Hello,

We sell floor-care appliances under our own brand and have them made under contract. We want to add a lidar robot vacuum cleaner, for dry cleaning only. Our buyers have pets, hard floors and some short-pile carpet, and little patience for maintenance. We plan on 60,000 a year. It will sit at the cheap end of its class, so cost matters a great deal. Choice of processes and suppliers is yours.

It has to get under furniture with 110 mm of clearance, and pass and turn round between chair legs 370 mm apart (anything soft may reach further). Customers carry it upstairs, so keep it under 3 kg. It should cross door sills 18 mm high, travel at 0.25 m/s or more, and never drive off a stair.

We expect 90 minutes of normal cleaning on a hard floor from one charge, and a full recharge within 8 hours. Suction should reach 2.5 kPa with the mouth blocked. It should hold 0.4 litre of dirt, up to 0.2 kg. Emptying it, changing the filter and clearing hair from whatever brushes it has must need no tools. A repair shop should be able to change the battery with a screwdriver.

It must work with the dock that we already supply. That gives 19 V and 0.6 A through two sprung contacts, which press up from below. They are 88 mm apart, side by side, and about 60 mm behind the robot's front edge when it is docked. An infrared beacon on the dock guides it in.

It has to pass IEC 60335-2-2 for household vacuum cleaners, and its laser must be class 1.

Please send us a proposal, and tell us plainly where it falls short.

Kind regards,
Product manager, floor care

**Design reasoning**

**What chairs, sills and stairs demand**

I budget 2.6 kg, or 25.5 N. The hardest drive load is the 18 mm sill. With all the weight on two 70 mm wheels, each carries 12.8 N at a lever of √(35² − 17²) = 30.6 mm, so it needs 0.39 N·m.

1. **A round body, 330 mm across.** A square that turns within 370 mm has sides of 262 mm and covers 0.068 m²; this circle covers 0.086 m². The axle lies 11.3 mm behind the centre, so the turning circle is 2 × (165.6 + 11.3) = 354 mm, rub band included.

2. **The lidar stands in a central turret.** The body is 79 mm high and the turret 97 mm. The lidar looks out over the body between three posts, which pass a knock on the cap down to the shell.

**Keeping the wheels on the floor**

3. **Each wheel hangs on a trailing gear arm.** The roller guard's bars are only 2.6 mm above the floor. Even after the roller module has given way by 4 mm, an 18 mm sill under them can lift the body 18 − 2.6 − 4 = 11 mm, and fixed wheels would lose the floor. The arms swing 23° and drop the wheels 21.7 mm.

4. **The motor lies on the arm's pivot, ahead of the tyre.** On the wheel's own axis it would reach inboard past the tyre, into the roller module, which fills the room between the wheels. The gears lie outboard of the tyre.

5. **Four spur stages give 57:1.** The ratio is 30 × 39 × 40 × 35 / 13⁴. At its rated 5,600 rpm the motor turns the wheel at 98 rpm, or 0.36 m/s; we run it at 0.30 m/s. Rated wheel torque is 0.2 N·m. The peak is put at 0.5 N·m under a 0.7 A current limit, against the 0.39 N·m needed, or 0.42 with 0.2 kg of dirt; this is still to be measured. The 4 mm axle runs in an 8 mm sintered bush and in the arm's cover. From the wheel's 12.8 N alone, the bush takes 12.8 × 22.2 / 17.2 = 16.5 N, or 0.5 MPa.

6. **A tension spring pulls on a 28 mm horn.** It gives 9.2 N, which is 9.2 × 27.4 / 56.3 = 4.5 N at the tyre. With an estimated 9.6 N on the wheel, the arm leaves its upper stop only above (9.6 − 4.5) × 56 / 39 = 7.3 N of traction.

**Telling a sill from a wall**

7. **The bumper's lower strip is an 18° ramp.** It rises from 15.6 to 20.1 mm above the floor, so an 18 mm sill meets the slope. Lifting the nose takes about 4.4 N, hence 4.4 × tan(18° + 17° of friction) = 3.1 N on the bumper. Its switches should trip at about 4 N. Two leaf springs preload it with 1.6 N.

8. **Cliff sensors look down at the nose and ahead of each wheel.** The front one is 39 mm ahead of the trailing caster's contact. Stopping from 0.3 m/s in that distance takes 0.3² / 0.078 = 1.2 m/s², before any reaction time.

**Hair, and a roller that must come out**

9. **The roller motor lies parallel to the roller.** In line with it, and with gearing of the same width, a 38 mm motor would cut the mouth from 153 to about 115 mm. A toothed belt (16:40) and one gear pair (13:28) give 5.4:1. The roller runs at 1,300 rpm, rated at 0.05 N·m, in a ball bearing at the drive and a sintered bush at the free end.

10. **The roller module floats.** It pivots 47 mm ahead of the roller and lifts 5°, or 4 mm, on carpet. A silicone bellows joins it to the fixed air path.

11. **One side brush feeds the mouth.** Its motor drives it through 24.9:1, at 150 rpm and 0.04 N·m. The hub snaps onto a split square shaft and pulls off by a tab.

**Dirt at the back, clean air on top**

12. **The bin pulls out to the rear.** Lifted out upward, it would drag its two ports sideways across their seal. Pulled back, it parts square from the foam, which is squeezed from 4.5 to 3.1 mm. Dirty air enters low, rises through the filter and leaves by the upper port to a bought 28 W fan. A rubber flap inside the lower port keeps dirt in when the fan stops.

**Ninety minutes from four cells**

13. **Four 18650 cells give 14.4 V × 2.6 Ah = 37.4 Wh.** Normal cleaning takes 9.6 W for the fan, 5.4 for the roller, 2.9 for the wheels, 1 for the side brush and 4.8 for electronics: 23.7 W. Charging at 0.5 A takes 5.2 h plus the taper.

14. **The main board lies across the front, with its sockets along the edges.** On that board, leads with different pin-outs have different plugs, so a swap there damages nothing, though a final test must still find it. The speaker's plug, on the navigation board, is of the switches' kind. A switch's lead there could short the amplifier, so it needs another kind before release. Only the lidar, keys and wall sensor have leads to the top shell. Each wheel's lead has a free loop for its arm's swing.

**How it is made at 60,000 a year**

- Top shell, ducts and roller housing: moulded ABS, mostly with 2 mm walls or less. Mould halves shut on each other at 3° in several openings, which saves slides.
- Chassis and bottom shell: moulded PC-ABS V0, because they enclose the battery; the chassis also carries the main board.
- Wheel housings and roller drive case: PA6-GF30, which holds pivots and motor centres stiffly.
- Gears: acetal meshing with PA6, except at the side brush's motor, where both are acetal. The idle gears run on 2 mm steel pins.
- Tyres: TPU moulded over keyed acetal hubs.
- Roller core: extruded ABS with T-slots for three blades, sawn and drilled for 84 tufts.
- Bin: smoked PC, so that the owner sees the dirt.
- Charging pads and leaf springs: stamped strip.
- Bought: motors, fan, lidar, battery, bearings, switches, filter and speaker.

**Assembly and service**

1. Build the wheel arms, the roller module and the bin on the bench.
2. Lay the arms in the chassis's saddles, screw the housings over them and hook in the springs.
3. Fit the sensors, side gearbox, caster, roller module, fan and ducts.
4. Fit the boards and leads, slide in the bin, then fit the top shell with the lidar and keys.
5. Fit the battery, bottom shell, bumper and strip.
6. Add the faceplate, roller, guard and side brush.

The owner opens the guard by two latches, and the bin by a latch and a button. For the battery, a repairer takes out the bin, roller and side brush, then the bumper's strip and the bottom shell, which have eight screws each.

**Check against the brief**

- Under furniture: met, 97 mm against 110.
- Between chair legs: met, 330 mm wide and 354 mm turning.
- Mass: to be tested; budget 2.6 kg.
- Sill: to be tested. Torque and wheel drop suffice on paper, but the belly's front edge, behind the strip, slopes at about 49°, and a square sill also needs tyre grip and a run-up. Friction alone would have to be 30.6 / 17 = 1.8, which TPU lacks: the tread must hook the edge, and needs deeper blocks if it slips.
- Speed: met, 0.30 m/s against 0.25.
- Stairs: to be tested. Nothing looks down at the rear, so the controller has to limit reversing to floor just crossed.
- Run time: to be tested; 37.4 / 23.7 = 1.58 h leaves 5 % spare. At full suction with every motor at its rating it is only 0.6 h. Ageing takes more than 5 %: keeping 90 minutes needs larger cells or a slower fan.
- Recharge: to be tested; about 6 h expected. Of the dock's 11.4 W the pack takes 8.4, so the 4.8 W electronics must partly sleep.
- Suction: to be tested on the complete air path; the fan's data must first show 2.5 kPa.
- Dirt: to be tested; about 0.45 litre estimated. The door's catch has to hold 0.2 kg.
- Care without tools: met. The bin opens by hand, its lid peels out for the filter, and roller and side brush come out.
- Battery change: met, with a screwdriver.
- Dock: met for the contacts, 88 mm apart and 59.6 mm behind the front edge; homing to be tested.
- IEC 60335-2-2: to be tested. The bottom shell cradles the battery, and a failing cell could set plain ABS alight, so this shell is moulded in the chassis's PC-ABS V0, which costs more. The other outer shells are plain ABS, not V0; any that fails the glow-wire test must change too.
- Laser: class 1 is specified for the bought unit; certificate to be checked.
- Volume: the processes suit 60,000 a year.
- Cost: not costed; tools and bought parts are still to be priced.

To save parts there is no stop button and no wheel brake. The start key, drop switches and cliff sensors make the controller turn the drives off. At a stair that alone would let the robot coast, so every cliff signal also shorts the wheel motors at once, through their bridges, until the robot stands. The stop from 0.3 m/s, reaction time included, has to be tested against the 39 mm; if it is longer, the robot must run slower.

design.py (build123d, millimetres) builds the pieces and their assembly, and ends with product, the parts list, where each made piece names the folder of its shop programs. Its other words: bodies: what moves as one, the first standing still; joins: how the copies of a body hold; joints: a tree, each at 0 in the pose drawn; stops: copies that meet at the end of a range; couples: gears, screws, belts and cables; followers: pushed along until they touch; rolls: how it runs on the floor; springs: their two ends; cables: drawn only; order: each copy with the way it comes from, and how far; show: about six seconds of the product at work; along: threaded on before the wire is fixed; bends: pressed aside as the other moves; limbs: a latch, tab or flap that bends as part of its piece; yearly: how many are made in a year; spec: the ratings, loads, sizes and flows of such a product; drives: what moves each axis; tools: tool points with their payload. Part 1 of 4:

FILE: design.py
"""Round lidar robot vacuum with two sprung wheels, a side brush, a floating roller and a rear bin.

The nose points to -y, and the robot's left is +x. It is drawn as it runs: on the floor, with its wheel arms at their upper stops. Lifted, the wheels drop 22.
"""
import functools
import math

from build123d import *


# ---------------------------------------------------------------- moulding and screws
WALL = 2  # shells
THIN = 1.8  # cases and covers
DRAFT, CASE_DRAFT = 0.6, 1  # tall walls, small cases
INSIDE_R, OUTSIDE_R, ROOT_R = WALL / 2, 1.5 * WALL, WALL / 4  # where walls meet, and at the roots of ribs
SHUT_OFF = 3  # the lean of faces on which a mould's halves shut on each other
LAND = 2.8  # the part of a seat that has no draft
PLAY = 0.3  # on the diameter of moulded pivots
SCREW_BOSS, SCREW_PILOT, SCREW_CLEAR = 6.2, 2.3, 3.2  # for 2.9 thread-forming screws
SMALL_BOSS, SMALL_PILOT, SMALL_CLEAR = 5, 1.8, 2.5  # for 2.2 thread-forming screws
PIN, PIN_SEAT, PIN_SOCKET, PIN_BORE = 2, 1.94, 2.06, 2.2  # ISO 2338 pins and motor shafts: pressed, standing and running
PIN_CAP = 0.65  # the boss that closes a pin's socket
LEAD_IN, SOCKET_LEAD_IN = 0.3, 0.4  # chamfers at the mouths of bores, and of the sockets that find their pins blind
BOARD = 1.6

# ---------------------------------------------------------------- body
RIM = 165
BELLY = 10  # ground clearance
DECK, FLOOR = 22, 24  # the chassis floor
EAVES = 68  # where the top shell meets the chassis
CEILING, ROOF, TOP = 75, 77, 79  # top shell and faceplate
APRON_R = 141  # front edge of the bottom shell
NOSE_R = 149.5  # front wall of the chassis
BROW_R = 156  # front edge of the top shell
PLATE_R = 145  # faceplate
WING_START, WING_SLANT = (142, 3), 30  # the slanted edge behind each end of the bumper
BAY_EDGE = [(75, 68.5), (103, 82, 150), (170, 125.5)]  # the body's edge along the bin
BAY_WALL, BAY_TIP = 76.8, (131, 98)  # the tip is where that edge meets the rim
SHELL_SCREWS = [(49, -133.5), (-49, -133.5), (59, -32.5), (-61, -43), (144, 16.5), (-144, 16.5), (121.5, 80), (-121.5, 80)]
SHELL_SEAT = DECK - WALL
FLOOR_RIBS = [((52, -116), (52, -37)), ((21, -126), (46, -126)), ((26, -90), (118, -90)),
              ((42, -66), (88, -66)), ((42, -26), (88, -26)), ((84, -112), (84, -66)),
              ((-21, -126), (-62, -126)), ((-46, -116), (-46, -82)), ((-46, -90), (-8, -90)), ((-10, -22), (-10, -4)), ((-88, -4), (24, -4)), ((-80, -26), (-80, -4))]
DIMPLES = [(96, 61), (-101, 61)]
TOP_SCREWS = [(36, -131.5), (-36, -131.5), (116, -72), (-116, -72), (131, 85), (-131, 85)]
TOP_SEAT = 62
HOOK_R, HOOK_BARB, PLATE_HOOKS = 145.3, 69.9, [30, 90, 140, 220, 270, 330]  # degrees from the nose
VENT_ANGLE, VENT_STEP, VENT_COUNT, VENT_SILL = 110.5, 1.5, 7, 50
PAD_X, PAD_Y, PAD_W, PAD_H, PAD_T = 44, -106, 20, 15, 0.3
PAD_SEAT, PAD_TAB = 9.6, 5
CLIFF_ANGLES, CLIFF_R, CLIFF_W, CLIFF_H, CLIFF_Z = [0, 76, -76], 145, 24, 10.5, 16.5
CLIFF_PITCH, CLIFF_WEB = 14.6, 1.8  # the two windows' round ends, and the black web between them
SENSOR_HOLE, CLIFF_SEAT, CLIFF_WEDGE = 16.5, 29, 15
CLIP_PANELS = [(25, 32), (54, 61)]  # shallow panels in the chassis's rim, in degrees from the nose
WALL_SENSOR_Z = 58.4

# ---------------------------------------------------------------- bumper
BUMP = 4  # travel
STRIP_R, STRIP_Z, BUMPER_Z = 146, 15.6, 21.5
STRIP_LAND_R, STRIP_RAMP = 151, 18
STRIP_TOP = STRIP_Z + 1.5  # its inner land passes under the bottom shell's screws
STRIP_KNEE_R, STRIP_LIP_R = (STRIP_LAND_R + (z - STRIP_Z - WALL) / math.tan(math.radians(STRIP_RAMP)) for z in (STRIP_TOP, BUMPER_Z))
STRIP_BOSS, STRIP_SEAT = 7.4, BUMPER_Z - 1.2  # the screws' heads lie within the ramp
BUMPER_GAP = 9  # between its ends and the wings
BAND, BAND_END = 0.6, 85  # the rub band stands this far out, and ends so many degrees from the nose
BAND_TOP, PANE_W, PANE_H, PANE_TAPER = 34, 24, 8, 16
BUMPER_SCREW_R, BUMPER_SCREWS = 157.5, [14.3, 40, 68.2, 85, -14.3, -40, -68.2, -85]
BUMPER_LIP_R, BUMPER_BOSS_TOP, BUMPER_END_RIB = 160.5, 30, 1.4
BUMP_SWITCH, PUSHER_X, PUSHER_Y = (70, -117), 65.3, -127.1
LEAF_ANGLE, LEAF_R, LEAF_Z, LEAF_KNEE = 11, 150.6, 40, 16  # the knee brings the tip to the bumper's wall
LEAF_T, LEAF_W, LEAF_BEND_R, LEAF_ROOT, LEAF_ARM, LEAF_TIP, LEAF_TIP_ANGLE = 0.3, 8, 1.2, 8, 28.5, 4, 35
LEAF_FOOT, LEAF_SCREW, LEAF_PEG = 10, (2.5, 6.5), (-4, 6.5)

# ---------------------------------------------------------------- gears
GEAR_SHIFT, GEAR_BACKLASH, PINION_TEETH = 0.3, 0.24, 13
STAGES = [(0.5, 30), (0.5, 39), (0.6, 40), (0.7, 35)]  # module and teeth of each stage's wheel; a spur first stage
CENTRES = [module * (teeth + PINION_TEETH) / 2 for module, teeth in STAGES]
GEAR_H, GEAR_FACE, GEAR_HUB, GEAR_ROOM = 10, 4, 0.5, 10.6
THRUST_RING, GATE_SINK = 3.6, 0.6  # the face that has the gate lies this far behind the thrust ring
GATE_GROOVE, GATE_GROOVE_D = 0.5, 8  # in the wall that the gate's stub runs past
MOTOR_SHAFT, PINION_FOOT, PINION_CAP = 7, 2.4, 0.8  # from the motor's face; the shaft's end stops on the cap
GEAR_FOOT = THIN + (GEAR_ROOM - GEAR_H) / 2

# ---------------------------------------------------------------- wheels
TRACK, TYRE_D, TYRE_W, HUB_D, TREAD, TREAD_BLOCKS = 212, 70, 16, 62, 1.5, 24
HUB_KEYS, HUB_KEY, HUB_KEY_W = 12, 1, 2.4  # under the tyre
FENDER_Y = (43.2, 44.5)  # the bar behind each tyre
PIVOT_Y, PIVOT_Z = -45, 39
ARM = sum(CENTRES)
ARM_TILT = math.degrees(math.asin((PIVOT_Z - TYRE_D / 2) / ARM))
AXLE_Y = PIVOT_Y + ARM * math.cos(math.radians(ARM_TILT))
DROP = 23  # degrees
CASE_X, CASE_SEAM, CASE_NOSE_R, CASE_TAIL_R = 115, 7, 14, 19
ARM_GROOVES = [(41, 17.3, 1.4), (35, 16.8, 0.7)]  # along the arm, floor and width
CASE_W = GEAR_ROOM + 2 * THIN
CASE_SCREWS = [(14, 11), (14, -11), (47, 14.3), (47, -14.3)]
GEAR_PINS = [(sum(CENTRES[:k]), 0) for k in (1, 2, 3)]
SLEEVE_D, SLEEVE_L, SLEEVE_SEAT, STUB_D = 27.7, 21.5, 27.4, 8  # the sleeve tapers to 27.15 where it bears
AXLE_D, AXLE_END_D, AXLE_L, BUSH_L = 4, 3.6, 30, 8  # the knurl on the thin end passes through the bush
HORN, HORN_W, HORN_T = 28, 8, 3.5
WELL_IN, WELL_MID, WELL_OUT, WELL_DECK = 94.3, 117.6, 132.2, TYRE_D / 2 + CASE_TAIL_R
WELL_SCREWS, WELL_SEAT = [(103, -68), (106, 55), (124.5, 38)], 32
SPRING_X, SPRING_POST_Y, SPRING_D, SPRING_WIRE = CASE_X + CASE_W - HORN_T / 2, 27, 6.5, 0.7
SPRING_Z = PIVOT_Z + HORN * math.cos(math.radians(DROP / 2))
SPRING_Y = PIVOT_Y - HORN * math.sin(math.radians(DROP / 2)) + HORN_W / 2 + 0.75
SPRING_L = SPRING_POST_Y - 2 - SPRING_Y
DROP_SWITCH = (122.6, -30.15)
MOTOR_D, MOTOR_L, MOTOR_SCREW, TERMINAL_HOLE = 24.4, 31, 8.5, 2.1  # 370 can
ENCODER_GAP, MOTOR_TAIL = 1.2, 8.2  # behind the can

# ---------------------------------------------------------------- caster
CASTER, CASTER_WELL, CASTER_TRAIL, CASTER_TURN = (0, -114), 47, 8, -11
CASTER_D, CASTER_W, CASTER_PIN, CASTER_PIN_L, STEM_D = 24, 21, 3, 28, 5
CHEEK_X, CHEEK_R, CHEEK_FOOT = 16.5, 11, 9  # the bulges that hold the pin's ends
SWIVEL_TOP, CASTER_CEILING, STEM_TOP = 27, 34, 44.3

# ---------------------------------------------------------------- side brush
BRUSH, BRUSH_TURN, BRUSH_R, BRUSH_ARM, BRUSH_HUB_D, BRUSH_HUB_TOP = (-99, -91), 47.5, 81, 34, 25.4, 17
DISH_R, DISH_Z, COLLAR_D = 41, 19.5, 29
ARM_DROOP, ARM_END_Z, ARM_SLOT_Z, TUFT_BEND, BRUSH_BARB = 10, 6.2, 8.2, 3.7, 9.4
HUB_CAP_SEAT, HUB_CAP_FLOOR = 7.2, 6.4
SIDE_TRAIN = [20, 15, -75]  # directions from the output back to the motor
SIDE_SCREWS = [(-88, -110.5), (-80, -66), (-52, -75.5)]
SIDE_TOP = FLOOR + THIN + GEAR_ROOM
SIDE_SHAFT, SIDE_SQUARE, SIDE_MOTOR_D, SIDE_MOTOR_L = 7, 4.8, 32, 19.5

# ---------------------------------------------------------------- roller
ROLLER_X, ROLLER_Y, ROLLER_Z, ROLLER_D = -7.5, 27, 19, 37.8
CORE_D, CORE_L, BLADES, BLADE_T, BLADE_V, ROLLER_TURN = 20, 142, 3, 1.6, 5, 231
CORE_HEX, SLOT_FLOOR, SLOT_LIP, SLOT_W = 9, 6.8, 8.4, 3.6  # the core's bore across flats, and its T-slots
TUFT_D, TUFT_PITCH, TUFT_COUNT, TUFT_LEAD, TUFT_TWIST = 2.5, 4.65, 15, 17, 60
TUFT_DEPTH, TUFT_OFFSET = 3.6, 1.5  # the holes lie off centre, clear of the slots
GUARD_W, GUARD_Y0, GUARD_Y1, GUARD_Z = 171, 0.8, 65.3, 4
MOUTH_W, MOUTH_Y0, MOUTH_Y1, BAR_X, BAR_W = 153, 8.5, 44.5, 36, 2.8
LATCH_X, LATCH_W, LATCH_NOTCH, LATCH_ROOT, LATCH_Y, HOOK_W = 38.5, 22, 30, 58.5, 63, 13
LATCH_T, LATCH_BOW, LATCH_TAB = 1.2, 20.5, 5  # wall, top and foot of the guard's U-shaped latches
GUARD_TOE, GUARD_SWING = 1.3, 20  # the toes of its front hooks, and the tilt at which they go in before it swings shut
FLANGE_Z = BELLY + WALL
TUNNEL_R, TUNNEL_X0, TUNNEL_X1 = 20.5, -88, 72.3
FLOAT_Y, FLOAT_Z, FLOAT_X, FLOAT, FLOAT_PIN = -20, 17, 56, 5, 4
END_CAP, SQUARE = 14, 6
JOURNAL, JOURNAL_L, JOURNAL_SEAT, END_BUSH = 3, 14, 6, 6  # ISO 2338 pin in a sintered bush 3 x 6 x 6
DRIVE_X, DRIVE_H, DRIVE_SCREWS = 76.2, 14.2, [(0.5, 26), (46, 43)]
DRIVE_MODULE, SOCKET_TEETH, ROLLER_SHAFT = 0.6, 28, 12
BELT_PITCH, BELT_TEETH, BELT_W, BELT_Z, PULLEY_TEETH, BELT_CENTRES, BELT_ANGLE = 2, 58, 4, 10.8, (16, 40), 29, 143.5
PORT_W, PORT_H, PORT_WALL, THROAT_Y, COLLAR_Y, PORT_Y = 64, 12, 1.5, 56, 71.8, 74.2
APRON_W, APRON_FOOT, APRON_TOP, BELLOWS_NECK, BELLOWS_FLANGE, PORT_GASKET = 77, 21, 66, 2.8, 4.2, 4.5  # the foam is squeezed to 3.1
BEAD, BEAD_Y, CUFF_Y, CUFF_WALL, CUFF_GRIP = 0.9, 53.6, 50, 1.6, 0.3  # the throat's bead, and the cuff that is stretched 1.5 % behind it
THROAT_Z, DUCT_Z = 32.5, 56  # middles of the bin's two ports

# ---------------------------------------------------------------- air, lidar and boards
FAN, FAN_R, FAN_OUTLET, FAN_Z0, FAN_Z1 = (-33, -36), 30, (-68, -14), 30.5, 46.5
FAN_INLET_D, FAN_OUTLET_D, FAN_EARS, FAN_EAR_R = 27, 20, [-80, -135, 50], 35
DUCT_FLOOR, DUCT_TOP = DUCT_Z - PORT_H / 2 - PORT_WALL, DUCT_Z + PORT_H / 2
INLET_SCREWS, EXHAUST_SCREWS, EXHAUST_R = [(47, 70.2), (-47, 70.2), (-11, -63)], [(-87, -20), (-137, 39)], RIM - 3.3
BATTERY, BATTERY_W, BATTERY_L, BATTERY_Z = (20, -50), 38, 68, 13
LIDAR_Z, LIDAR_D, LIDAR_TOP, LIDAR_MOTOR, LIDAR_BELT_Z, LIDAR_PULLEYS = 64, 58, 93, (42, 36), 68.3, (27, 5)
SHELF_Z, SHELF_R, LIDAR_EARS = 70.5, 44, [120, 240, 345]
TURRET_POSTS, TURRET_R, TURRET_SILL, TURRET_LINTEL, TURRET_TOP = [90, 210, 330], 38.3, 80.5, 91, 97
TURRET_POST_W, TURRET_POST_R = 6.2, 34.1
MAIN_Z, MAIN_SCREWS = 56, [(-40, -77), (-38, -120.5), (52, -120.5), (78, -76)]
NAV, NAV_W, NAV_H = (37, -38.5), 75, 40
NAV_SCREWS = [(NAV[0] + x, NAV[1] + y) for x in (-33.5, 33.5) for y in (-16, 16)]
KEYS, KEY_X, KEY_D, KEY_SCREW_X, KEY_BOARD_Z = (0, -98), 10, 14, 24, 68.4
KEY_PLATE, KEY_ARM, KEY_SWITCH, KEY_SOLDER, KEY_STROKE = 1.2, 15, 2.5, 0.05, 0.3  # a PTS810 switch on its solder, and the stroke down to its button
SPEAKER, SPEAKER_D, SPEAKER_Z = (133, 60), 28, 30
BIN_SWITCH, SWITCH_SEAT, SWITCH_PEG, SWITCH_PILOT = (64, 71.4), 1.2, 1.8, 1.3
PAD_LEAD_X, ENCODER_LEAD = PAD_X - 8.5, 9.5
PLUG_PITCH, PLUG_L, PLUG_H = 3, 25, 7  # latching wire-to-wire plugs, in nests under the chassis
BATTERY_PLUG, DOCK_PLUG = (47.5, -42.5, 3), (62, -55, 2)  # x, y and ways
BATTERY_HOLE, DOCK_HOLE, PLUG_HOLE = (46.8, -77), (DOCK_PLUG[0], -76), (8.6, 14)  # a plug passes through each
SERIES = {"SH": (1, 2.9), "ZH": (1.5, 4.5), "PH": (2, 6), "XH": (2.5, 7), "VH": (3.96, 10.9)}  # pitch and height of JST sockets
BATTERY_SOCKET = (*BATTERY_HOLE, 90, 3, "VH")  # under the main board
MAIN_SOCKETS = {  # x, y, turn, pins and series; only leads with the same pin-out share a kind of plug
    "wall sensor": (-31, -73, 0, 3, "PH"), "fan": (-19.5, -73, 0, 4, "XH"), "lidar": (-7, -73, 0, 4, "PH"), "navigation": (9, -73, 0, 5, "ZH"),
    "lidar motor": (21.5, -73, 0, 3, "ZH"), "bin": (29, -73, 0, 2, "PH"), "roller": (55.5, -73, 0, 2, "XH"), "left wheel": (67, -73, 0, 5, "PH"),
    "left drop": (87, -85, 90, 2, "PH"), "left cliff": (87, -95, 90, 3, "PH"), "left bumper": (72, -110, 0, 2, "PH"),
    "dock": (23, -121, 0, 3, "XH"), "keys": (1, -121, 0, 5, "SH"), "front cliff": (-9, -132, 0, 3, "PH"),
    "right bumper": (-17, -121, 0, 2, "PH"), "right cliff": (-27, -121, 0, 3, "PH"),
    "right wheel": (-41, -89, 90, 5, "PH"), "side brush": (-41, -100, 90, 2, "ZH"), "right drop": (-41, -108, 90, 2, "PH")}
NAV_SOCKETS = {"link": (13, -54, 0, 5, "ZH"), "speaker": (70, -38.5, 90, 2, "PH")}
SOCKETS = {**MAIN_SOCKETS, **NAV_SOCKETS}

# ---------------------------------------------------------------- bin
BIN_FRONT, BIN_FOOT, BIN_TOP, BIN_DECK = 77.5, 21, 67.5, 45
DOOR_EDGE = [(89, 70), (93.5, 110, 4), (125, 140)]
DOOR_TOP, HINGE_Y, HINGE_Z, HINGE_X, HINGE_W, HINGE_BAR, HINGE_SEAT = 19, 73.5, 14.5, 45, 11, 75, 1.98
NICHE_W, NICHE_Y, LATCH_SCREW = 60, 150, (0, 152.5)
COVER_Z, COVER_FLOOR, COVER_TOP, COVER_CHEEK = 16, 17.7, 46, (21.6, 23.2)
HOOK_X, HOOK_TIP, HOOK_BITE, BUTTON_X, BUTTON_W, BUTTON_Z, CATCH_TOP, CATCH_TURN = 17.5, 152.7, 1, -13.5, 12.4, 25, 31.5, 6
LATCH_TRAVEL, LATCH_SPRING_Y, LATCH_SPRING_Z, LATCH_SPRING_D, LATCH_SPRING_WIRE = 4, 159.9, CATCH_TOP, 4.4, 0.45
FILTER_Y, FILTER_W, FILTER_H, FILTER_Z, FILTER_BOX_X = 109, 97, 50, 36, 54
DOOR_DIMPLES, COVER_GROOVES = [(20, 141), (-20, 141)], [155.5, 158, 160.5]
LID_TAB_X, LID_TAB_W, FINGER_WELL = 62, 18, (56, 77, 22, 12)  # the well's two ends in x, its width and depth
FLAP_T, FLAP_LAP, FLAP_HINGE, FLAP_TOP, FLAP_TURN = 0.5, 2, 40, 43.8, 40
RAIL_X, RAIL_T, RAIL_Y = 104, 2.4, 62
GASKET, GASKET_GAP, PREFILTER, PREFILTER_GAP, FELT = 3, 2, 4, 3, 1.5  # soft foam of 4 kPa, and the gaps that it fills

# ---------------------------------------------------------------- outlines
def polar(radius, angle, about=(0, 0)):
    return about[0] + radius * math.cos(math.radians(angle)), about[1] + radius * math.sin(math.radians(angle))


def on_rim(radius, angle):
    """The point that lies so many degrees from the nose, toward the robot's left."""
    return polar(radius, angle - 90)


def both_sides(*points):
    return [(side * p[0], *p[1:]) for p in points for side in (1, -1)]


def one(outline):
    """An outline that was put together from others, as a single face."""
    return max(outline.faces(), key=lambda face: face.area)


def circle(d, at=(0, 0)):
    return Face(Wire.make_circle(d / 2, Plane(origin=at)))


def circles(d, points):
    return [circle(d, p[:2]) for p in points]


def poly(*points):
    """A closed outline; a third number at a corner is its radius."""
    with BuildSketch(mode=Mode.PRIVATE) as outline:
        with BuildLine():
            corners = [Vector(p[:2]) for p in points]
            ends = []
            for k, p in enumerate(points):
                back, on = (corners[k - 1] - corners[k]).normalized(), (corners[(k + 1) % len(points)] - corners[k]).normalized()
                setback = (p[2] if len(p) > 2 else 0) / math.tan(math.radians(back.get_angle(on)) / 2)
                ends.append((corners[k] + back * setback, corners[k] + on * setback))
                if setback:
                    TangentArc(*ends[-1], tangent=-back)
            for k in range(len(points)):
                if (ends[k][0] - ends[k - 1][1]).length > 1e-6:
                    Line(ends[k - 1][1], ends[k][0])
        make_face()
    face = outline.sketch.face()
    return face if face.normal_at().Z > 0 else -face


def rect(x0, x1, y0, y1, r=0):
    return poly((x0, y0, r), (x1, y0, r), (x1, y1, r), (x0, y1, r))


def hexagon(flats):
    return poly(*[polar(flats / math.sqrt(3), 30 + 60 * k) for k in range(6)])


def centred(w, h, r=0, at=(0, 0)):
    return rect(at[0] - w / 2, at[0] + w / 2, at[1] - h / 2, at[1] + h / 2, r)


def hull(*discs):
    """The outline that a band takes round discs (x, y, radius), which are listed anticlockwise."""
    runs = []
    for (x0, y0, r0), (x1, y1, r1) in zip(discs, discs[1:] + discs[:1]):
        out = math.degrees(math.atan2(y1 - y0, x1 - x0) - math.acos((r0 - r1) / math.hypot(x1 - x0, y1 - y0)))
        runs.append((polar(r0, out, (x0, y0)), polar(r1, out, (x1, y1)), out))
    edges = []
    for k, (x, y, r) in enumerate(discs):
        middle = runs[k - 1][2] + (runs[k][2] - runs[k - 1][2]) % 360 / 2
        edges += [Edge.make_three_point_arc(runs[k - 1][1], polar(r, middle, (x, y)), runs[k][0]), Edge.make_line(*runs[k][:2])]
    return Face(Wire(edges))


def slot(a, b, width):
    return hull((*a, width / 2), (*b, width / 2))


def inset(outline, by):
    """The outline moved inward."""
    face = Face(outline.outer_wire().offset_2d(-by, kind=Kind.INTERSECTION))
    return face if face.normal_at().Z > 0 else -face


def flipped(outline):
    """The same outline on the robot's other side."""
    return outline.rotate(Axis.Y, 180)


def pair(*outlines):
    return [*outlines, *map(flipped, outlines)]


def at_rim(angle, radius, z=0):
    """A place on the rim: its x runs along the rim, its y points to the centre."""
    return Location((*on_rim(radius, angle), z), (0, 0, angle))


# ---------------------------------------------------------------- features
def prism(outline, z0, z1, draft=DRAFT, on=Plane.XY):
    """The outline stands at z0 and is drawn to z1; it narrows on the way by the draft (a negative one widens it)."""
    solids = []
    for face in [f for each in (outline if isinstance(outline, list) else [outline]) for f in each.faces()]:
        solid = Solid.extrude(face.moved(Location((0, 0, z0))), (0, 0, z1 - z0))
        if draft:
            walls = [f for f in solid.faces() if abs(f.normal_at().Z) < 0.5]
            solid = solid.draft(walls, Plane(origin=(0, 0, z0), z_dir=(0, 0, z1 - z0)), draft)
        solids.append(solid.moved(on.location))
    return solids if len(solids) > 1 else solids[0]


def pad(outline, z0, z1, draft=DRAFT, on=Plane.XY):
    add(prism(outline, z0, z1, draft, on))


def pocket(outline, z0, z1, draft=DRAFT, on=Plane.XY):
    add(prism(outline, z0, z1, draft, on), mode=Mode.SUBTRACT)


def level(edges, z):
    """Those that lie flat at that height."""
    return [edge for edge in edges if all(abs((edge @ t).Z - z) < 1e-3 for t in (0, 0.5, 1))]


def nearest(shape, points):
    return [min(shape.edges(), key=lambda edge: edge.distance_to(p)) for p in points]


def blunt(solid, z, r):
    """Rounds the rim of its flat end at that height."""
    return solid.fillet(r, level(solid.edges(), z))


def basin(outline, mouth, floor, r=INSIDE_R, draft=DRAFT):
    """A pocket whose walls meet its floor in a radius."""
    add(blunt(prism(outline, mouth, floor, draft), floor, r), mode=Mode.SUBTRACT)


def holes(d, points, z0, z1, on=Plane.XY):
    pocket(circles(d, points), z0, z1, 0, on)


def seat(d, at, floor, mouth):
    """A bore that grips over its land, and widens from there to its mouth."""
    land = floor + math.copysign(LAND, mouth - floor)
    turned((0, floor), (d / 2, floor), (d / 2, land), (d / 2 + lean(mouth - land), mouth), (0, mouth), at=at, mode=Mode.SUBTRACT)


def spun(*profile, at=(0, 0)):
    """A body of revolution about an upright axis, from its half section (radius, z, corner radius)."""
    return Solid.revolve(poly(*profile).moved(Plane.XZ.location), 360, Axis.Z).moved(Location(at))


def turned(*profile, at=(0, 0), mode=Mode.ADD):
    add(spun(*profile, at=at), mode=mode)


def lead_in(d, points, mouth, toward, size=LEAD_IN):
    """Chamfers the mouths of bores, which run from there toward that height."""
    end = mouth + math.copysign(size, toward - mouth)
    for at in points:
        turned((0, mouth), (d / 2 + size, mouth), (d / 2, end), (0, end), at=at, mode=Mode.SUBTRACT)


def lean(height, draft=DRAFT):
    """How far a drafted wall leans over that height."""
    return abs(height) * math.tan(math.radians(draft))


def sockets(points, inner, outer):
    """Blind seats for gear pins, through a wall from its inner to its outer face."""
    pad(circles(6, points), outer, outer + math.copysign(PIN_CAP, outer - inner), 0)
    holes(PIN_SOCKET, points, inner, outer + math.copysign(0.05, outer - inner))
    lead_in(PIN_SOCKET, points, inner, outer, SOCKET_LEAD_IN)


def gate_grooves(points, inner, outer):
    """Round a pin's thrust face, they clear the gate on the end of its gear."""
    pocket([circle(GATE_GROOVE_D, at) - circle(THRUST_RING, at) for at in points], inner, inner + math.copysign(GATE_GROOVE, outer - inner), 0)


def gear_outline(module, teeth):
    """Involute teeth of 20 degrees, one of them on +x. Pinions are shifted out and wheels in, so centres stay standard."""
    shift = GEAR_SHIFT if teeth <= PINION_TEETH else -GEAR_SHIFT
    pitch, pressure = module * teeth / 2, math.radians(20)
    base, tip, root = pitch * math.cos(pressure), pitch + module * (0.95 + shift), pitch - module * (1.25 - shift)
    involute = lambda a: math.tan(a) - a
    thick = module * (math.pi / 2 + 2 * shift * math.tan(pressure) - GEAR_BACKLASH / 2)
    half = lambda r: math.degrees(thick / (2 * pitch) + involute(pressure) - involute(math.acos(min(base / r, 1))))
    edges, step = [], 360 / teeth
    for k in range(teeth):
        rising, falling = ([polar(r, k * step + way * half(r)) for r in (root, (root + tip) / 2, tip)] for way in (-1, 1))
        edges += [Edge.make_three_point_arc(*rising), Edge.make_line(rising[2], falling[2]), Edge.make_three_point_arc(*falling[::-1]),
                  Edge.make_line(falling[0], polar(root, (k + 1) * step - half(root)))]
    return Face(Wire(edges))


def rounded(outline, r, points):
    """Rounds the outline's corners that lie nearest to the points."""
    return outline.fillet_2d(r, [outline.vertices().sort_by_distance(p)[0] for p in points])


def eased(outline, r):
    """The outline with its outward corners rounded."""
    face = Face(outline.outer_wire().offset_2d(-r).offset_2d(r))
    return face if face.normal_at().Z > 0 else -face


def arch(y, z, r, down, draft=CASE_DRAFT):
    """A round-topped opening or hump with drafted sides, as seen along x."""
    return hull((y, z, r), (y, z - down, r + lean(down, draft)))


def across(outline, x0, x1, draft=0):
    """An outline in y and z, drawn along x."""
    return prism(outline, x0, x1, draft, Plane.YZ)


def post(d, at, foot, tip, r=ROOT_R):
    """A drafted post of that diameter at its tip, with a radius at its foot."""
    root, sunk = d / 2 + lean(tip - foot), foot - math.copysign(0.5, tip - foot)
    turned((0, sunk), (root + r + 0.1, sunk), (root + r + 0.1, foot), (root, foot, r), (d / 2, tip), (0, tip), at=at[:2])


def ribs(outlines, foot, tip):
    """Drafted ribs of those outlines at their tips, with a radius at their roots."""
    sunk = foot - math.copysign(0.5, tip - foot)
    for outline in outlines:
        with BuildPart(mode=Mode.PRIVATE) as rib:
            pad(inset(outline, -ROOT_R - 0.2), sunk, foot, 0)
            pad(outline, tip, sunk, -DRAFT)
            fillet(level(rib.edges(Select.NEW), foot), ROOT_R)
        add(rib.part)


def posts(points, top, boss=SCREW_BOSS, pilot=SCREW_PILOT):
    """Screw posts on the chassis floor; tall ones are cored from below."""
    for at in points:
        post(boss, at, FLOOR, top)
    pocket(circles(pilot, points), top, top - 9)
    if top - 11 > DECK + 2:
        pocket(circles(boss - 2.2, points), DECK, top - 11)


# ---------------------------------------------------------------- places that several pieces share
def wing_zone(shift=0):
    """All that lies behind the two slanted edges."""
    edge = [(x, WING_START[1] + shift + (x - WING_START[0]) * math.tan(math.radians(WING_SLANT))) for x in (120, 180)]
    return poly(*edge, (180, 200), (-180, 200), *[(-x, y) for x, y in edge[::-1]])


def bay(shift=0):
    edge = [(x, y + shift, *r) for x, y, *r in BAY_EDGE]
    return poly(*edge, (edge[-1][0], 210), (-edge[-1][0], 210), *[(-x, *rest) for x, *rest in edge[::-1]])


def plan(front_r, rear_r):
    """The body from above: a small half disc behind the bumper, and the full one behind the slanted edges."""
    return rounded(one(circle(2 * front_r) + (circle(2 * rear_r) & wing_zone())), 7, both_sides((rear_r, 15)))


def behind(y):
    return rect(-190, 190, y, 220)


def wheel_opening():
    return poly((96.3, -32, 3), (131.4, -32, 4), (131.4, 29, 4), (118, 29, 1.5), (118, 48, 2.5), (96.3, 48, 2.5))


def guard_outline(more=0):
    return rect(ROLLER_X - GUARD_W / 2 - more, ROLLER_X + GUARD_W / 2 + more, GUARD_Y0 - more, GUARD_Y1 + 1.5 * more, 6 + more)


def side_axes():
    """The side brush's output, its two idle gears and its motor."""
    axes = [BRUSH]
    for distance, angle in zip(CENTRES[:0:-1], SIDE_TRAIN):
        axes.append(polar(distance, angle, axes[-1]))
    return axes


def switch_holes(at):
    """The inner one takes a screw, the outer one a peg."""
    return sorted([(at[0] + x, at[1]) for x in (-3.25, 3.25)], key=lambda p: abs(p[0]))


def switch_seat(at, floor):
    screw, peg = switch_holes(at)
    pad(slot(screw, peg, 4), floor, floor + SWITCH_SEAT, 0)
    pad(circle(SWITCH_PEG, peg), floor + SWITCH_SEAT, floor + SWITCH_SEAT + 3, 0)
    holes(SWITCH_PILOT, [screw], floor - WALL, floor + SWITCH_SEAT)


def cliff_half(width, clear=0):
    """The emitter's or the receiver's side of a cliff sensor."""
    return one(slot((-CLIFF_PITCH / 2, 0), (CLIFF_PITCH / 2, 0), width) & rect(CLIFF_WEB / 2 + clear, 20, -8, 8))


def plug_width(ways):
    return ways * PLUG_PITCH + 0.7


def plug_nest(x, y, ways):
    """Two corners in front of the plug, and a stop behind it."""
    w = plug_width(ways)
    corners = centred(w + 3, PLUG_L + 3, 0, (x, y)) - centred(w + 0.4, PLUG_L + 0.4, 0, (x, y)) - centred(w - 2.4, 40, 0, (x, y)) - behind(y - 4)
    return [corners, centred(1.4, 1.3, 0, (x - w / 2 + 0.5, y + PLUG_L / 2 + 0.85))]


CLIFFS = [at_rim(angle, CLIFF_R) * Rot(0, 0, 180 * (angle < 0)) for angle in CLIFF_ANGLES]
CLIFF_HALVES = [place * Rot(0, 0, turn) for place in CLIFFS for turn in (0, 180)]
WALL_SENSOR = CLIFFS[2]
PANES = [at_rim(angle, RIM - WALL - lean(z - BUMPER_Z), z) * Rot(90 - DRAFT, 0, 0) for angle, z in ((0, MAIN_Z + 3.5), (CLIFF_ANGLES[2], WALL_SENSOR_Z + 3.5))]
LEAVES = [at_rim(LEAF_ANGLE, LEAF_R, LEAF_Z), at_rim(-LEAF_ANGLE, LEAF_R, LEAF_Z + LEAF_T) * Rot(0, 180, 0)]
STRIP_SCREWS = [on_rim(BUMPER_SCREW_R, angle) for angle in BUMPER_SCREWS]
FAN_SCREWS = [polar(FAN_EAR_R, angle, FAN) for angle in FAN_EARS]
LIDAR_SCREWS, TURRET_SCREWS = ([polar(SHELF_R, angle) for angle in angles] for angles in (LIDAR_EARS, TURRET_POSTS))
KEY_SCREWS, KEY_CAPS, PADS = both_sides((KEY_SCREW_X, KEYS[1])), both_sides((KEY_X, KEYS[1])), both_sides((PAD_X, PAD_Y))
FLOAT_SADDLES = [(x + side * 3.3, FLOAT_Y) for x in (FLOAT_X, -FLOAT_X) for side in (1, -1)]


def spot(place, *point):
    return tuple((place * Pos(*point)).position)


# ---------------------------------------------------------------- shells
@functools.cache
def belly(skin=0):
    """The bottom shell's outside; with a skin, what lies that far within it."""
    top = DECK + skin
    with BuildPart(mode=Mode.PRIVATE) as body:
        turned((0, BELLY + skin), (RIM - 0.2 - skin, BELLY + skin, 4 - skin), (RIM - skin, top), (0, top))
        wings = rounded(one(circle(2 * (RIM + 0.3 - skin)) & wing_zone(1.15 * skin)), 7 - skin, both_sides((RIM, 15)))
        add(prism(wings, top, 0), mode=Mode.INTERSECT)
        turned((0, BELLY + skin), (133 - 0.45 * skin, BELLY + skin, 14 - skin), (APRON_R - 0.05 - skin, 19.3 + 0.35 * skin), (APRON_R - skin, top), (0, top))
        turned((0, 0), (DISH_R + 15, 0), (DISH_R + 15, 5), (DISH_R + 6 + 0.3 * skin, BELLY - 0.4 + skin), (DISH_R - 2.5 + 0.3 * skin, BELLY + 0.2 + skin, 7 - skin),
               (25.5 + 0.3 * skin, DISH_Z + skin, 5 + skin), (0, DISH_Z + skin), at=BRUSH, mode=Mode.SUBTRACT)
        pocket(bay(-1.1 * skin), 0, 30)
        pocket([centred(CLIFF_W + 1.2 + 2 * skin, CLIFF_H + 1.2 + 2 * skin, 2 + skin).moved(place) for place in CLIFFS], 5, 30)
        blister = circle(58 - 2 * skin, (ROLLER_Y, 33.5)) & rect(0, 60, 0, 14)
        add(across(blister, ROLLER_X + GUARD_W / 2 - 2, 96.1 - 0.9 * skin))  # under the roller's drive
    return body.part


def make_bottom_shell():
    with BuildPart() as shell:
        add(belly())
        add(belly(WALL), mode=Mode.SUBTRACT)
        inside = belly(WALL / 2)
        pocket(pair(poly((21, -136), (26.5, -120, 30), (26.5, -92, 6), (58, -92, 6), (61, -105, 20), (72, -122))), BELLY - 1, BELLY + 0.8, 0)
        pad([centred(26.5, 21.5, 2.5, at) for at in PADS], BELLY + 1, PAD_SEAT, 0)  # seats of the charging pads
        pocket([centred(1.2, PAD_TAB + 0.6, 0, (x + side * (PAD_W / 2 - 0.3), y)) for x, y in PADS for side in (1, -1)], 5, 15, 0)
        stiffeners = [*prism(circles(12, SHELL_SCREWS), DECK, 5, -DRAFT), prism(circle(CASTER_WELL + 3.4, CASTER), DECK, 5, -DRAFT)]
        stiffeners += prism(pair(centred(1.4, 20, 0, (RAIL_X - RAIL_T / 2 - 1.1, RAIL_Y + 11)),
                                 centred(1.4, 22, 0, (RAIL_X + RAIL_T / 2 + 1.1, RAIL_Y + 12))), DECK, 5, -DRAFT)
        stiffeners += prism([rect(-70, -68.8, -64, -12), rect(68.8, 70, -110, -30), rect(-60, -8, -81, -79.8), rect(46, 105, -81, -79.8)], DECK - 3, 5, -DRAFT)
        add([solid for each in stiffeners for solid in (each & inside).solids()])
        pad(circles(8, SHELL_SCREWS[:2]), SHELL_SEAT, DECK, 0)
        pad(centred(BATTERY_W + 3.4, BATTERY_L + 3.4, 6, BATTERY), BELLY + 1, 17)  # battery cradle
        pocket(centred(BATTERY_W + 0.8, BATTERY_L + 0.8, 4.7, BATTERY), 17, FLANGE_Z)
        pad([centred(BATTERY_W + 1.5, 1.2, 0, (BATTERY[0], BATTERY[1] + y)) for y in (-22, 0, 22)], BELLY + 1, BATTERY_Z, 0)
        pad([centred(1.2, PLUG_L - 5, 0, at) for at in (BATTERY_PLUG, DOCK_PLUG)], BELLY + 1, DECK - PLUG_H - 0.2, 0)  # they keep the plugs in their nests
        pad([centred(2.2, FLOAT_PIN - 0.2, 0, at) for at in FLOAT_SADDLES], BELLY + 1, FLOAT_Z - (FLOAT_PIN + PLAY) / 2)  # close the roller's pivots
        pocket(circles(8.5, SHELL_SCREWS[2:]) + circles(7.4, SHELL_SCREWS[:2]), BELLY - 1, SHELL_SEAT)
        holes(SCREW_CLEAR, SHELL_SCREWS, SHELL_SEAT - 1, DECK + 1)
        pocket(circle(CASTER_WELL + 0.3, CASTER), 5, DECK + 1)
        holes(COLLAR_D + 0.8, [BRUSH], 5, DECK + 1)
        pocket(pair(wheel_opening()), 0, DECK + 1, -DRAFT)
        pad(pair(rect(WELL_IN + 1, WELL_MID + 1.4, *FENDER_Y)), BELLY, FLANGE_Z, 0)
        pocket(guard_outline(0.7), 0, FLANGE_Z + 1, 0)
        pocket(rect(-74, 74, GUARD_Y1, 72), DECK + 1, FLANGE_Z)  # room for the roller housing's flange and throat
        pocket(pair(centred(RAIL_T + 0.8, 14, 0, (RAIL_X, 82))), DECK + 1, FLANGE_Z)  # the bin's rails come in here
        pocket(pair(rect(RIM - 1.35, RIM + 5, 10, 30)), DECK, BELLY, -DRAFT)  # a flat for the gate at each wing's tip
        for at in DIMPLES:
            turned((0, BELLY + 0.2), (0.8, BELLY + 0.2), (1.1, BELLY + 0.7), (2.8, BELLY - 0.1), (0, BELLY - 0.1), at=at, mode=Mode.SUBTRACT)
    return shell.part


def chassis_plan():
    return one(plan(NOSE_R, RIM) - (bay() & behind(BAY_WALL)))


def make_chassis():
    leaf_screws, leaf_pegs = ([spot(place, *at)[:2] for place in LEAVES] for at in (LEAF_SCREW, LEAF_PEG))
    cliff_screws = [spot(place, SENSOR_HOLE, 0)[:2] for place in CLIFFS]
    well_top = BATTERY_Z + BATTERY_W + 0.3
    with BuildPart() as chassis:
        pad(rounded(chassis_plan(), OUTSIDE_R, both_sides((NOSE_R, WING_START[1]))), DECK, EAVES)
        room = rounded(inset(chassis_plan(), WALL), OUTSIDE_R + WALL, both_sides((NOSE_R - WALL, WING_START[1])))
        basin(rounded(room, INSIDE_R + 0.6, both_sides(BAY_TIP)), EAVES, FLOOR)
        gaps = [rect(-39, 39, -155, -138), *pair(centred(6, 16, 0, (PUSHER_X, -133))),
                centred(26, 12).moved(at_rim(-math.degrees(math.atan2(-BRUSH[0], -BRUSH[1])), NOSE_R)),
                rect(-44, 44, 70, 80), centred(16, 10, 0, (BIN_SWITCH[0], BAY_WALL))]
        gaps += [rect(-14, 23, -7, 7).moved(place) for place in CLIFFS[1:]]
        pocket(gaps, EAVES + 1, FLOOR)
        vents = [VENT_ANGLE + VENT_STEP * (k - VENT_COUNT // 2) for k in range(VENT_COUNT)]
        pocket([centred(3, 8).moved(at_rim(side * angle, RIM - 1)) for angle in vents for side in (1, -1)], EAVES + 1, VENT_SILL)
        end_x, end_y = STRIP_SCREWS[3]
        ledge = rect(147, 158.5, end_y - 7.5, end_y + BUMP + 6.5, 1) - rect(end_x - 3.1, 165, end_y - 2.7, end_y + BUMP + 2.7)
        pad(pair(one(ledge)), DECK, FLOOR, 0)  # guides and stops of the bumper
        pad([circle(44, BRUSH), *[rect(-14, 14, -11, 0, 2).moved(at_rim(angle, CLIFF_R)) for angle in CLIFF_ANGLES]], DECK, FLOOR, 0)  # they cover the strip's notches

        pad(pair(rect(54, 58, BAY_WALL - 1, BIN_FRONT - 0.5)), DECK, FLOOR, 0)  # the bin stops here, before its switch bottoms
        pad([rect(x - 2.5, x + 2.5, y + BUMP + 2.6, y + BUMP + 14) for x, y in both_sides(*STRIP_SCREWS[:2])], DECK, FLOOR, 0)  # they take a knock on the bumper

        # floor ribs, and wells and towers that are hollow from below
        for outline, top in ((circle(CASTER_WELL + 2 * WALL, CASTER), CASTER_CEILING), (centred(BATTERY_W + 5.2, BATTERY_L + 5.2, 5, BATTERY), well_top)):
            add(blunt(prism(outline, FLOOR - 0.5, top + WALL), top + WALL, OUTSIDE_R))
            fillet(chassis.edges(Select.NEW), INSIDE_R)
        post(9.2, CASTER, CASTER_CEILING + WALL, STEM_TOP - 0.3, INSIDE_R)
        for at in TOP_SCREWS:
            post(9.2, at, FLOOR, TOP_SEAT + WALL, INSIDE_R)
        pad(circles(SMALL_BOSS, NAV_SCREWS[:2]), MAIN_Z, well_top + 1, 0)
        ribs([slot(a, b, 1.2) for a, b in FLOOR_RIBS], FLOOR, FLOOR + 6)
        basin(circle(CASTER_WELL, CASTER), DECK, CASTER_CEILING)
        pocket(circle(STEM_D + 0.4, CASTER), CASTER_CEILING - 1, STEM_TOP)
        basin(centred(BATTERY_W + 1.4, BATTERY_L + 1.4, 3, BATTERY), DECK, well_top)
        pocket(circles(7, TOP_SCREWS), DECK, TOP_SEAT)
        holes(SCREW_CLEAR, TOP_SCREWS, TOP_SEAT - 1, EAVES)
        holes(SMALL_PILOT, NAV_SCREWS[:2], well_top - 1, MAIN_Z)

        # cliff sensors: a black holder with one tunnel for the emitter and one for the receiver, from its face up to the board
        blocks = [centred(CLIFF_W, CLIFF_H, 2).moved(place) for place in CLIFFS]
        pad(blocks, DECK, FLOOR, 0)
        pad(blocks, DECK, CLIFF_Z)
        pad([centred(CLIFF_W + 1.6, CLIFF_H + 0.5, 2.5).moved(place) for place in CLIFFS], FLOOR, CLIFF_SEAT)
        pocket([cliff_half(7).moved(place) for place in CLIFF_HALVES], FLOOR, CLIFF_Z - 1)
        pocket([cliff_half(8.4).moved(place) for place in CLIFF_HALVES], FLOOR, CLIFF_SEAT, -DRAFT)
        pocket([centred(5, 1.6, 0, (0, CLIFF_H / 2)).moved(at_rim(angle, CLIFF_R)) for angle in CLIFF_ANGLES], CLIFF_Z, CLIFF_Z + 1.5, 0)
        band = circle(2 * STRIP_R + 1) - circle(2 * APRON_R + 0.6)
        pocket(pair(*[one(band & poly((0, 0), on_rim(RIM, a), on_rim(RIM, b))) for a, b in CLIP_PANELS]), DECK, DECK + 0.5, 0)

        # posts
        for at in SHELL_SCREWS:
            post(SCREW_BOSS, at, FLOOR, 30.5)
        pocket(circles(SCREW_PILOT, SHELL_SCREWS), DECK, 31)
        posts(both_sides(*WELL_SCREWS), WELL_SEAT)  # the housings' bosses go over them
        posts(SIDE_SCREWS, SIDE_TOP - THIN)
        posts(FAN_SCREWS, FAN_Z0)
        posts(INLET_SCREWS + EXHAUST_SCREWS, DUCT_TOP - PORT_WALL)
        posts(MAIN_SCREWS, MAIN_Z)
        posts(NAV_SCREWS[2:], MAIN_Z, SMALL_BOSS + 0.6, SMALL_PILOT)
        posts(cliff_screws, CLIFF_SEAT, SMALL_BOSS, SMALL_PILOT)
        posts(leaf_screws, LEAF_Z, SMALL_BOSS, SMALL_PILOT)
        pad(circles(3.4, leaf_pegs), LEAF_Z, FLOOR - 0.5, -DRAFT)
        pad(circles(2, leaf_pegs), LEAF_Z, LEAF_Z + 1.5, 0)
        for at in (*both_sides(BUMP_SWITCH), BIN_SWITCH):
            switch_seat(at, FLOOR)
        post(SPEAKER_D + 0.5, SPEAKER, FLOOR, SPEAKER_Z, INSIDE_R)
        basin(circle(SPEAKER_D - 3, SPEAKER), SPEAKER_Z, FLOOR)
        pocket(centred(8, 6, 0, (SPEAKER[0] - SPEAKER_D / 2, SPEAKER[1])), SPEAKER_Z, FLOOR)

        # openings
        wheel = poly((WELL_IN + WALL, -31), (CASE_X - 0.8, -31), (CASE_X - 0.8, -53), (WELL_OUT - WALL, -53),
                     (WELL_OUT - WALL, 31.5), (WELL_MID - WALL, 31.5), (WELL_MID - WALL, 48.5), (WELL_IN + WALL, 48.5))
        roller = poly((-WELL_IN, 2), (29, 2), (29, -13), (66, -13), (66, -17), (WELL_IN, -17),
                      (WELL_IN, 66), (42.6, 66), (42.6, 80), (-42.6, 80), (-42.6, 66), (-WELL_IN, 66))
        plug_holes = [centred(*PLUG_HOLE, 1.5, at) for at in (BATTERY_HOLE, DOCK_HOLE)]
        pocket([*pair(wheel), roller, circle(34, FAN), circle(COLLAR_D + 0.4, BRUSH), *plug_holes], DECK - 1, FLOOR + 1, 0)
        pad(plug_nest(*BATTERY_PLUG) + plug_nest(*DOCK_PLUG), DECK, DECK - PLUG_H + 2.2)

        # saddles of the wheel arms and of the roller housing
        for x, d, half, top in ((WELL_IN + WALL / 2, SLEEVE_SEAT, SLEEVE_SEAT / 2 - 0.2, 34), (WELL_OUT - WALL / 2, STUB_D + PLAY, 3.9, 37)):
            for saddle in prism(pair(centred(WALL, 2 * half, 0, (x, PIVOT_Y))), FLOOR, top):
                add(saddle - across(circle(d, (PIVOT_Y, PIVOT_Z)), -RIM, RIM))
        for saddle in prism([centred(2.2, 9.5, 0, at) for at in FLOAT_SADDLES], DECK, FLOAT_Z - 2.5):
            add(saddle - across(arch(FLOAT_Y, FLOAT_Z, (FLOAT_PIN + PLAY) / 2, 6), -RIM, RIM))
    return chassis.part

def make_top_shell():
    outline, catch_z = plan(BROW_R, RIM - lean(EAVES - DECK)), HOOK_BARB + 0.1
    wall_screw = [spot(WALL_SENSOR, SENSOR_HOLE, 0)[:2]]
    with BuildPart() as shell:
        pad(outline, EAVES, ROOF, 1)
        fillet(shell.faces().sort_by(Axis.Z)[-1].edges().filter_by(lambda e: e.length > 100), 3)
        basin(inset(outline, WALL), EAVES, CEILING, draft=1)
        turned((PLATE_R + 0.4, ROOF - 0.5), (PLATE_R + 2.6, ROOF - 0.5), (PLATE_R + 2, TOP - 0.3, 0.6), (PLATE_R + 0.5, TOP - 0.3, 0.3))  # bead round the faceplate
        front_rib = (circle(2 * NOSE_R - 1) - circle(2 * NOSE_R - 3.6)) & rect(-RIM, RIM, -RIM, 0)
        bin_ribs = [rect(x - 0.6, x + 0.6, BAY_WALL - 1, end) for x, end in both_sides((70, 144), (30, 146))]
        ribs([one(front_rib), rect(-86, 86, BAY_WALL - 1.8, BAY_WALL - 0.6), *bin_ribs], CEILING, EAVES)
        # the lidar's shelf
        add(blunt(prism(circle(2 * SHELF_R + 14), CEILING + 0.5, SHELF_Z), SHELF_Z, OUTSIDE_R))
        fillet(shell.edges(Select.NEW), INSIDE_R)
        basin(circle(2 * SHELF_R + 10), ROOF, SHELF_Z + WALL)
        fillet(level(shell.edges(Select.LAST), ROOF), OUTSIDE_R)
        holes(2 * TURRET_R - 4, [(0, 0)], SHELF_Z - 1, ROOF)
        pad(circles(SMALL_BOSS, LIDAR_SCREWS), SHELF_Z + 1, LIDAR_Z + 4)
        pad(circles(SMALL_BOSS, LIDAR_SCREWS), SHELF_Z + 1, CEILING - 1)
        pad(circles(SMALL_BOSS, TURRET_SCREWS), SHELF_Z + 1, SHELF_Z - 3.5)
        pocket(circles(SMALL_PILOT, LIDAR_SCREWS), LIDAR_Z + 4, CEILING)
        pocket(circles(SMALL_PILOT, TURRET_SCREWS), SHELF_Z + WALL, LIDAR_Z)
        # bosses
        for points, z, boss, pilot in ((TOP_SCREWS, TOP_SEAT + WALL, SCREW_BOSS, SCREW_PILOT), (KEY_SCREWS, KEY_BOARD_Z + BOARD, SMALL_BOSS, SMALL_PILOT),
                                       (wall_screw, WALL_SENSOR_Z + BOARD, SMALL_BOSS, SMALL_PILOT)):
            for at in points:
                post(boss - 0.4, at, CEILING, z)
            pocket(circles(pilot, points), z, CEILING + 0.6)
        # a fin from the wall sensor to its pane keeps the emitter's light from the receiver
        over_board, under = WALL_SENSOR_Z + BOARD + 0.1, WALL_SENSOR_Z - 1.5
        fin = poly((3.4, CEILING + 0.5), (3.6, over_board), (5, over_board), (5.1, under), (14.8, under), (15, EAVES), (10, EAVES), (10, CEILING + 0.5))
        add((across(fin, -1, 1) & prism(centred(1.5, 40), ROOF, under - 1)).moved(WALL_SENSOR))
        holes(KEY_D + 0.8, KEY_CAPS, CEILING - 1, TOP)
        pad([rect(-6, 6, -1.5, -0.25).moved(at_rim(angle, HOOK_R)) for angle in PLATE_HOOKS], catch_z, CEILING + 0.5, -DRAFT)
        pocket([rect(-4.4, 4.4, -0.15, 2.4).moved(at_rim(angle, HOOK_R)) for angle in PLATE_HOOKS], CEILING - 1, TOP, 0)
    return shell.part


def make_faceplate():
    with BuildPart() as plate:
        turned((TURRET_R + 0.4, ROOF), (PLATE_R, ROOF), (PLATE_R - 0.1, TOP, 1), (TURRET_R + 0.5, TOP, 0.5))
        holes(KEY_D + 0.6, KEY_CAPS, ROOF, TOP)
        hook = poly((0.06, ROOF + 0.5), (0.06, 72), (0, HOOK_BARB), (-0.7, HOOK_BARB), (0.3, HOOK_BARB - 2), (1.2, HOOK_BARB - 2), (1.45, ROOF + 0.5))
        with Locations(*[at_rim(angle, HOOK_R) for angle in PLATE_HOOKS]):
            add(across(hook, -4, 4))
    return plate.part


def make_turret_guard():
    foot, sill, lintel, cap_r, half = SHELF_Z + WALL, TURRET_SILL, TURRET_LINTEL, TURRET_R - 2.4, TURRET_POST_W / 2
    with BuildPart() as guard:
        turned((TURRET_R - THIN, foot), (TURRET_R, foot), (TURRET_R - 0.1, sill, 0.6), (TURRET_R - THIN - 0.1, sill))
        turned((cap_r - THIN, lintel), (cap_r, lintel), (cap_r - 0.1, TURRET_TOP, 2.5),
               (0, TURRET_TOP), (0, TURRET_TOP - THIN), (cap_r - THIN - 0.1, TURRET_TOP - THIN, 1))
        with Locations(*[Rot(0, 0, angle) for angle in TURRET_POSTS]):
            post = poly((TURRET_R - THIN, sill - 1), (TURRET_R - 0.3, sill - 1), (cap_r + 1.6, lintel + 2),
                        (cap_r - 0.6, lintel + 4.5), (cap_r - 0.6, lintel), (cap_r - 0.1, lintel))
            add(prism(post, -half - 1, half + 1, 0, Plane.XZ) & prism(rect(30, 45, -half, half), sill - 1, TURRET_TOP, DRAFT))
            pad(rect(TURRET_POST_R, TURRET_R - 1.2, 0.2 - half, half - 0.2), lintel + 2, foot)  # it takes a knock on the cap down to the foot
            pad(rect(TURRET_R - 1.2, SHELF_R + 3.5, -4.6, 4.6, 0.8), foot, foot + 2 * WALL)
            pocket(rect(SHELF_R - 3.5, SHELF_R + 5, -3, 3, 1), foot + 2 * WALL, foot + WALL, 0)
        holes(SMALL_CLEAR, TURRET_SCREWS, foot, foot + WALL)
    return guard.part


def make_keypad():
    """Each key hangs on a springy arm, and is lit from below."""
    plate_z, keys_at = CEILING - KEY_PLATE, both_sides((KEY_X, 0))
    with BuildPart() as keys:
        pad(rect(-KEY_SCREW_X - 4.5, KEY_SCREW_X + 4.5, -11, KEY_ARM + 3, 3), plate_z, CEILING, 0)
        for x, y in keys_at:
            pocket(rect(x - KEY_D / 2 - 1.4, x + KEY_D / 2 + 1.4, -KEY_D / 2 - 1.4, KEY_ARM,
                        1) - circle(KEY_D, (x, y)) - rect(x - 1.5, x + 1.5, 0, KEY_ARM + 1), plate_z, CEILING, 0)
            turned((0, TOP + 0.3), (0, plate_z), (KEY_D / 2, plate_z), (KEY_D / 2 - 0.1, TOP + 0.3, 1), at=(x, y))
        pocket([circle(KEY_D - 2.6, at) - circle(2.2, at) for at in keys_at], plate_z, TOP - 1.2)
        pad(circles(2.2, keys_at), plate_z, KEY_BOARD_Z + BOARD + KEY_SOLDER + KEY_SWITCH + KEY_STROKE, 0)
        pad(circles(7.4, both_sides((KEY_SCREW_X, 0))), plate_z, KEY_BOARD_Z + BOARD)
        pocket(circles(5, both_sides((KEY_SCREW_X, 0))), CEILING, KEY_BOARD_Z)
    return keys.part


def make_charging_pad(folded=True):
    """Its two tabs pass through the bottom shell and are folded down inside."""
    radius, rise, tab = PAD_T, FLANGE_Z - PAD_SEAT + PAD_T, 3
    with BuildPart() as contact:
        pad(centred(PAD_W - 1.6, PAD_H, 1.5), 0, PAD_T, 0)
        x0, x1 = PAD_W / 2 - PAD_T, PAD_W / 2
        end = [(x1, rise + PAD_T, radius + PAD_T), (x1 - tab, rise + PAD_T), (x1 - tab, rise),
               (x0, rise, radius)] if folded else [(x1, rise + tab - 0.2), (x0, rise + tab - 0.2)]
        leg = poly((x1 - 2, 0), (x1, 0, radius + PAD_T), *end, (x0, PAD_T, radius), (x1 - 2, PAD_T))
        pad(pair(leg), -PAD_TAB / 2, PAD_TAB / 2, 0, Plane.XZ)
    return contact.part


def make_cliff_window():
    """A cup for the emitter or for the receiver. Its floor is a wedge that turns the beam 9 degrees toward the other's."""
    face, tip = CLIFF_Z + 0.5, CLIFF_PITCH / 2 + 2.25
    over_wedge = poly((tip + 1, face + 0.8), (tip + 1, CLIFF_SEAT), (0, CLIFF_SEAT), (0, face + 0.8 + lean(tip + 1, CLIFF_WEDGE)))
    with BuildPart() as window:
        pad(cliff_half(6.6, 0.2), FLOOR, face)
        pad(one(cliff_half(8, 0.2) & rect(0, CLIFF_PITCH / 2 + 3.5, -8, 8)), FLOOR, CLIFF_SEAT - 0.25)  # the flat at its end takes the gate
        add(prism(cliff_half(4.5, 1.3), CLIFF_SEAT, face) & prism(over_wedge, -5, 5, 0, Plane.XZ), mode=Mode.SUBTRACT)
    return window.part


# ---------------------------------------------------------------- bumper
def pane_seat(reach, less=0):
    """It widens outward, along z from the wall's inner face, and most at its two ends."""
    section = lambda z: centred(PANE_W - less + 2 * lean(z + 1.5, PANE_TAPER), PANE_H - less + 2 * lean(z + 1.5, 2), 3).moved(Pos(0, 0, z))
    return Solid.make_loft([section(z).outer_wire() for z in (-1.5, WALL + reach)], ruled=True)


def bumper_windows(reach=1):
    """For the dock receiver at the nose and the wall sensor on the right."""
    return [pane_seat(reach).moved(place) for place in PANES]


def within_wall(z):
    """All that lies inside the bumper's curve at that height over a pane's inner face."""
    r = RIM - WALL - lean(MAIN_Z - BUMPER_Z)
    return prism(circle(2 * (r + z), (0, -r)), -RIM, RIM, 0, Plane.XZ)


def make_sensor_pane():
    """Infrared-pass PC, glued flush into its tapered seat."""
    with BuildPart() as pane:
        add(pane_seat(1, 0.06) & within_wall(WALL))
        add(within_wall(0), mode=Mode.SUBTRACT)
    return pane.part


def under_lip(z):
    """The radius to which ribs and bosses reach in at that height; it leans out to the lip."""
    return BUMPER_LIP_R - 0.1 - lean(CEILING - z, SHUT_OFF)


def make_bumper():
    inner, top = RIM - WALL, RIM - lean(ROOF - BUMPER_Z)
    lining = spun((under_lip(BUMPER_Z), BUMPER_Z), (inner + 0.5, BUMPER_Z), (inner, CEILING + 0.5), (under_lip(CEILING + 0.5), CEILING + 0.5))
    with BuildPart() as bumper:
        turned((inner, BUMPER_Z), (RIM, BUMPER_Z), (top, ROOF, 3), (BUMPER_LIP_R, ROOF), (BUMPER_LIP_R, CEILING), (top - WALL, CEILING, 1))
        add(lining & prism(wing_zone(-BUMPER_GAP - BUMPER_END_RIB), ROOF + 1, 0))  # a rib closes each end
        fillet(nearest(bumper.part, both_sides((inner, WING_START[1], (BUMPER_Z + CEILING) / 2))), ROOT_R)
        pocket(wing_zone(-BUMPER_GAP), ROOF + 1, 0)
        band = spun((RIM - 1, BUMPER_Z), (RIM + BAND, BUMPER_Z), (RIM + BAND - lean(BAND_TOP - BUMPER_Z, 1.2), BAND_TOP), (RIM - 1, BAND_TOP + 1.5))
        add(band & prism(rect(-190, 190, -190, on_rim(RIM, BAND_END)[1]), BUMPER_Z, ROOF))
        for angle, at in zip(BUMPER_SCREWS, STRIP_SCREWS):  # each boss runs up to the lip, on a rib
            add([lining & prism(outline, BUMPER_Z, ROOF, -DRAFT) for outline in (centred(1.1, 12).moved(at_rim(angle, inner - 3)), circle(SMALL_BOSS, at))])
        pad(circles(SMALL_BOSS, STRIP_SCREWS), BUMPER_Z, BUMPER_BOSS_TOP, -DRAFT)
        end_x, end_y = STRIP_SCREWS[3]
        shoes = pair(rect(end_x - 6, end_x - 1.5, end_y - 1, end_y + 1),
                     rect(PUSHER_X - 1, PUSHER_X + 1, -150, PUSHER_Y))  # they ride on the chassis; the long ones work the switches
        pad(shoes, BUMPER_BOSS_TOP, FLOOR + 0.1)
        pocket(circles(SMALL_PILOT, STRIP_SCREWS), BUMPER_Z, BUMPER_BOSS_TOP - 1.5)
        add(bumper_windows(), mode=Mode.SUBTRACT)
    return bumper.part
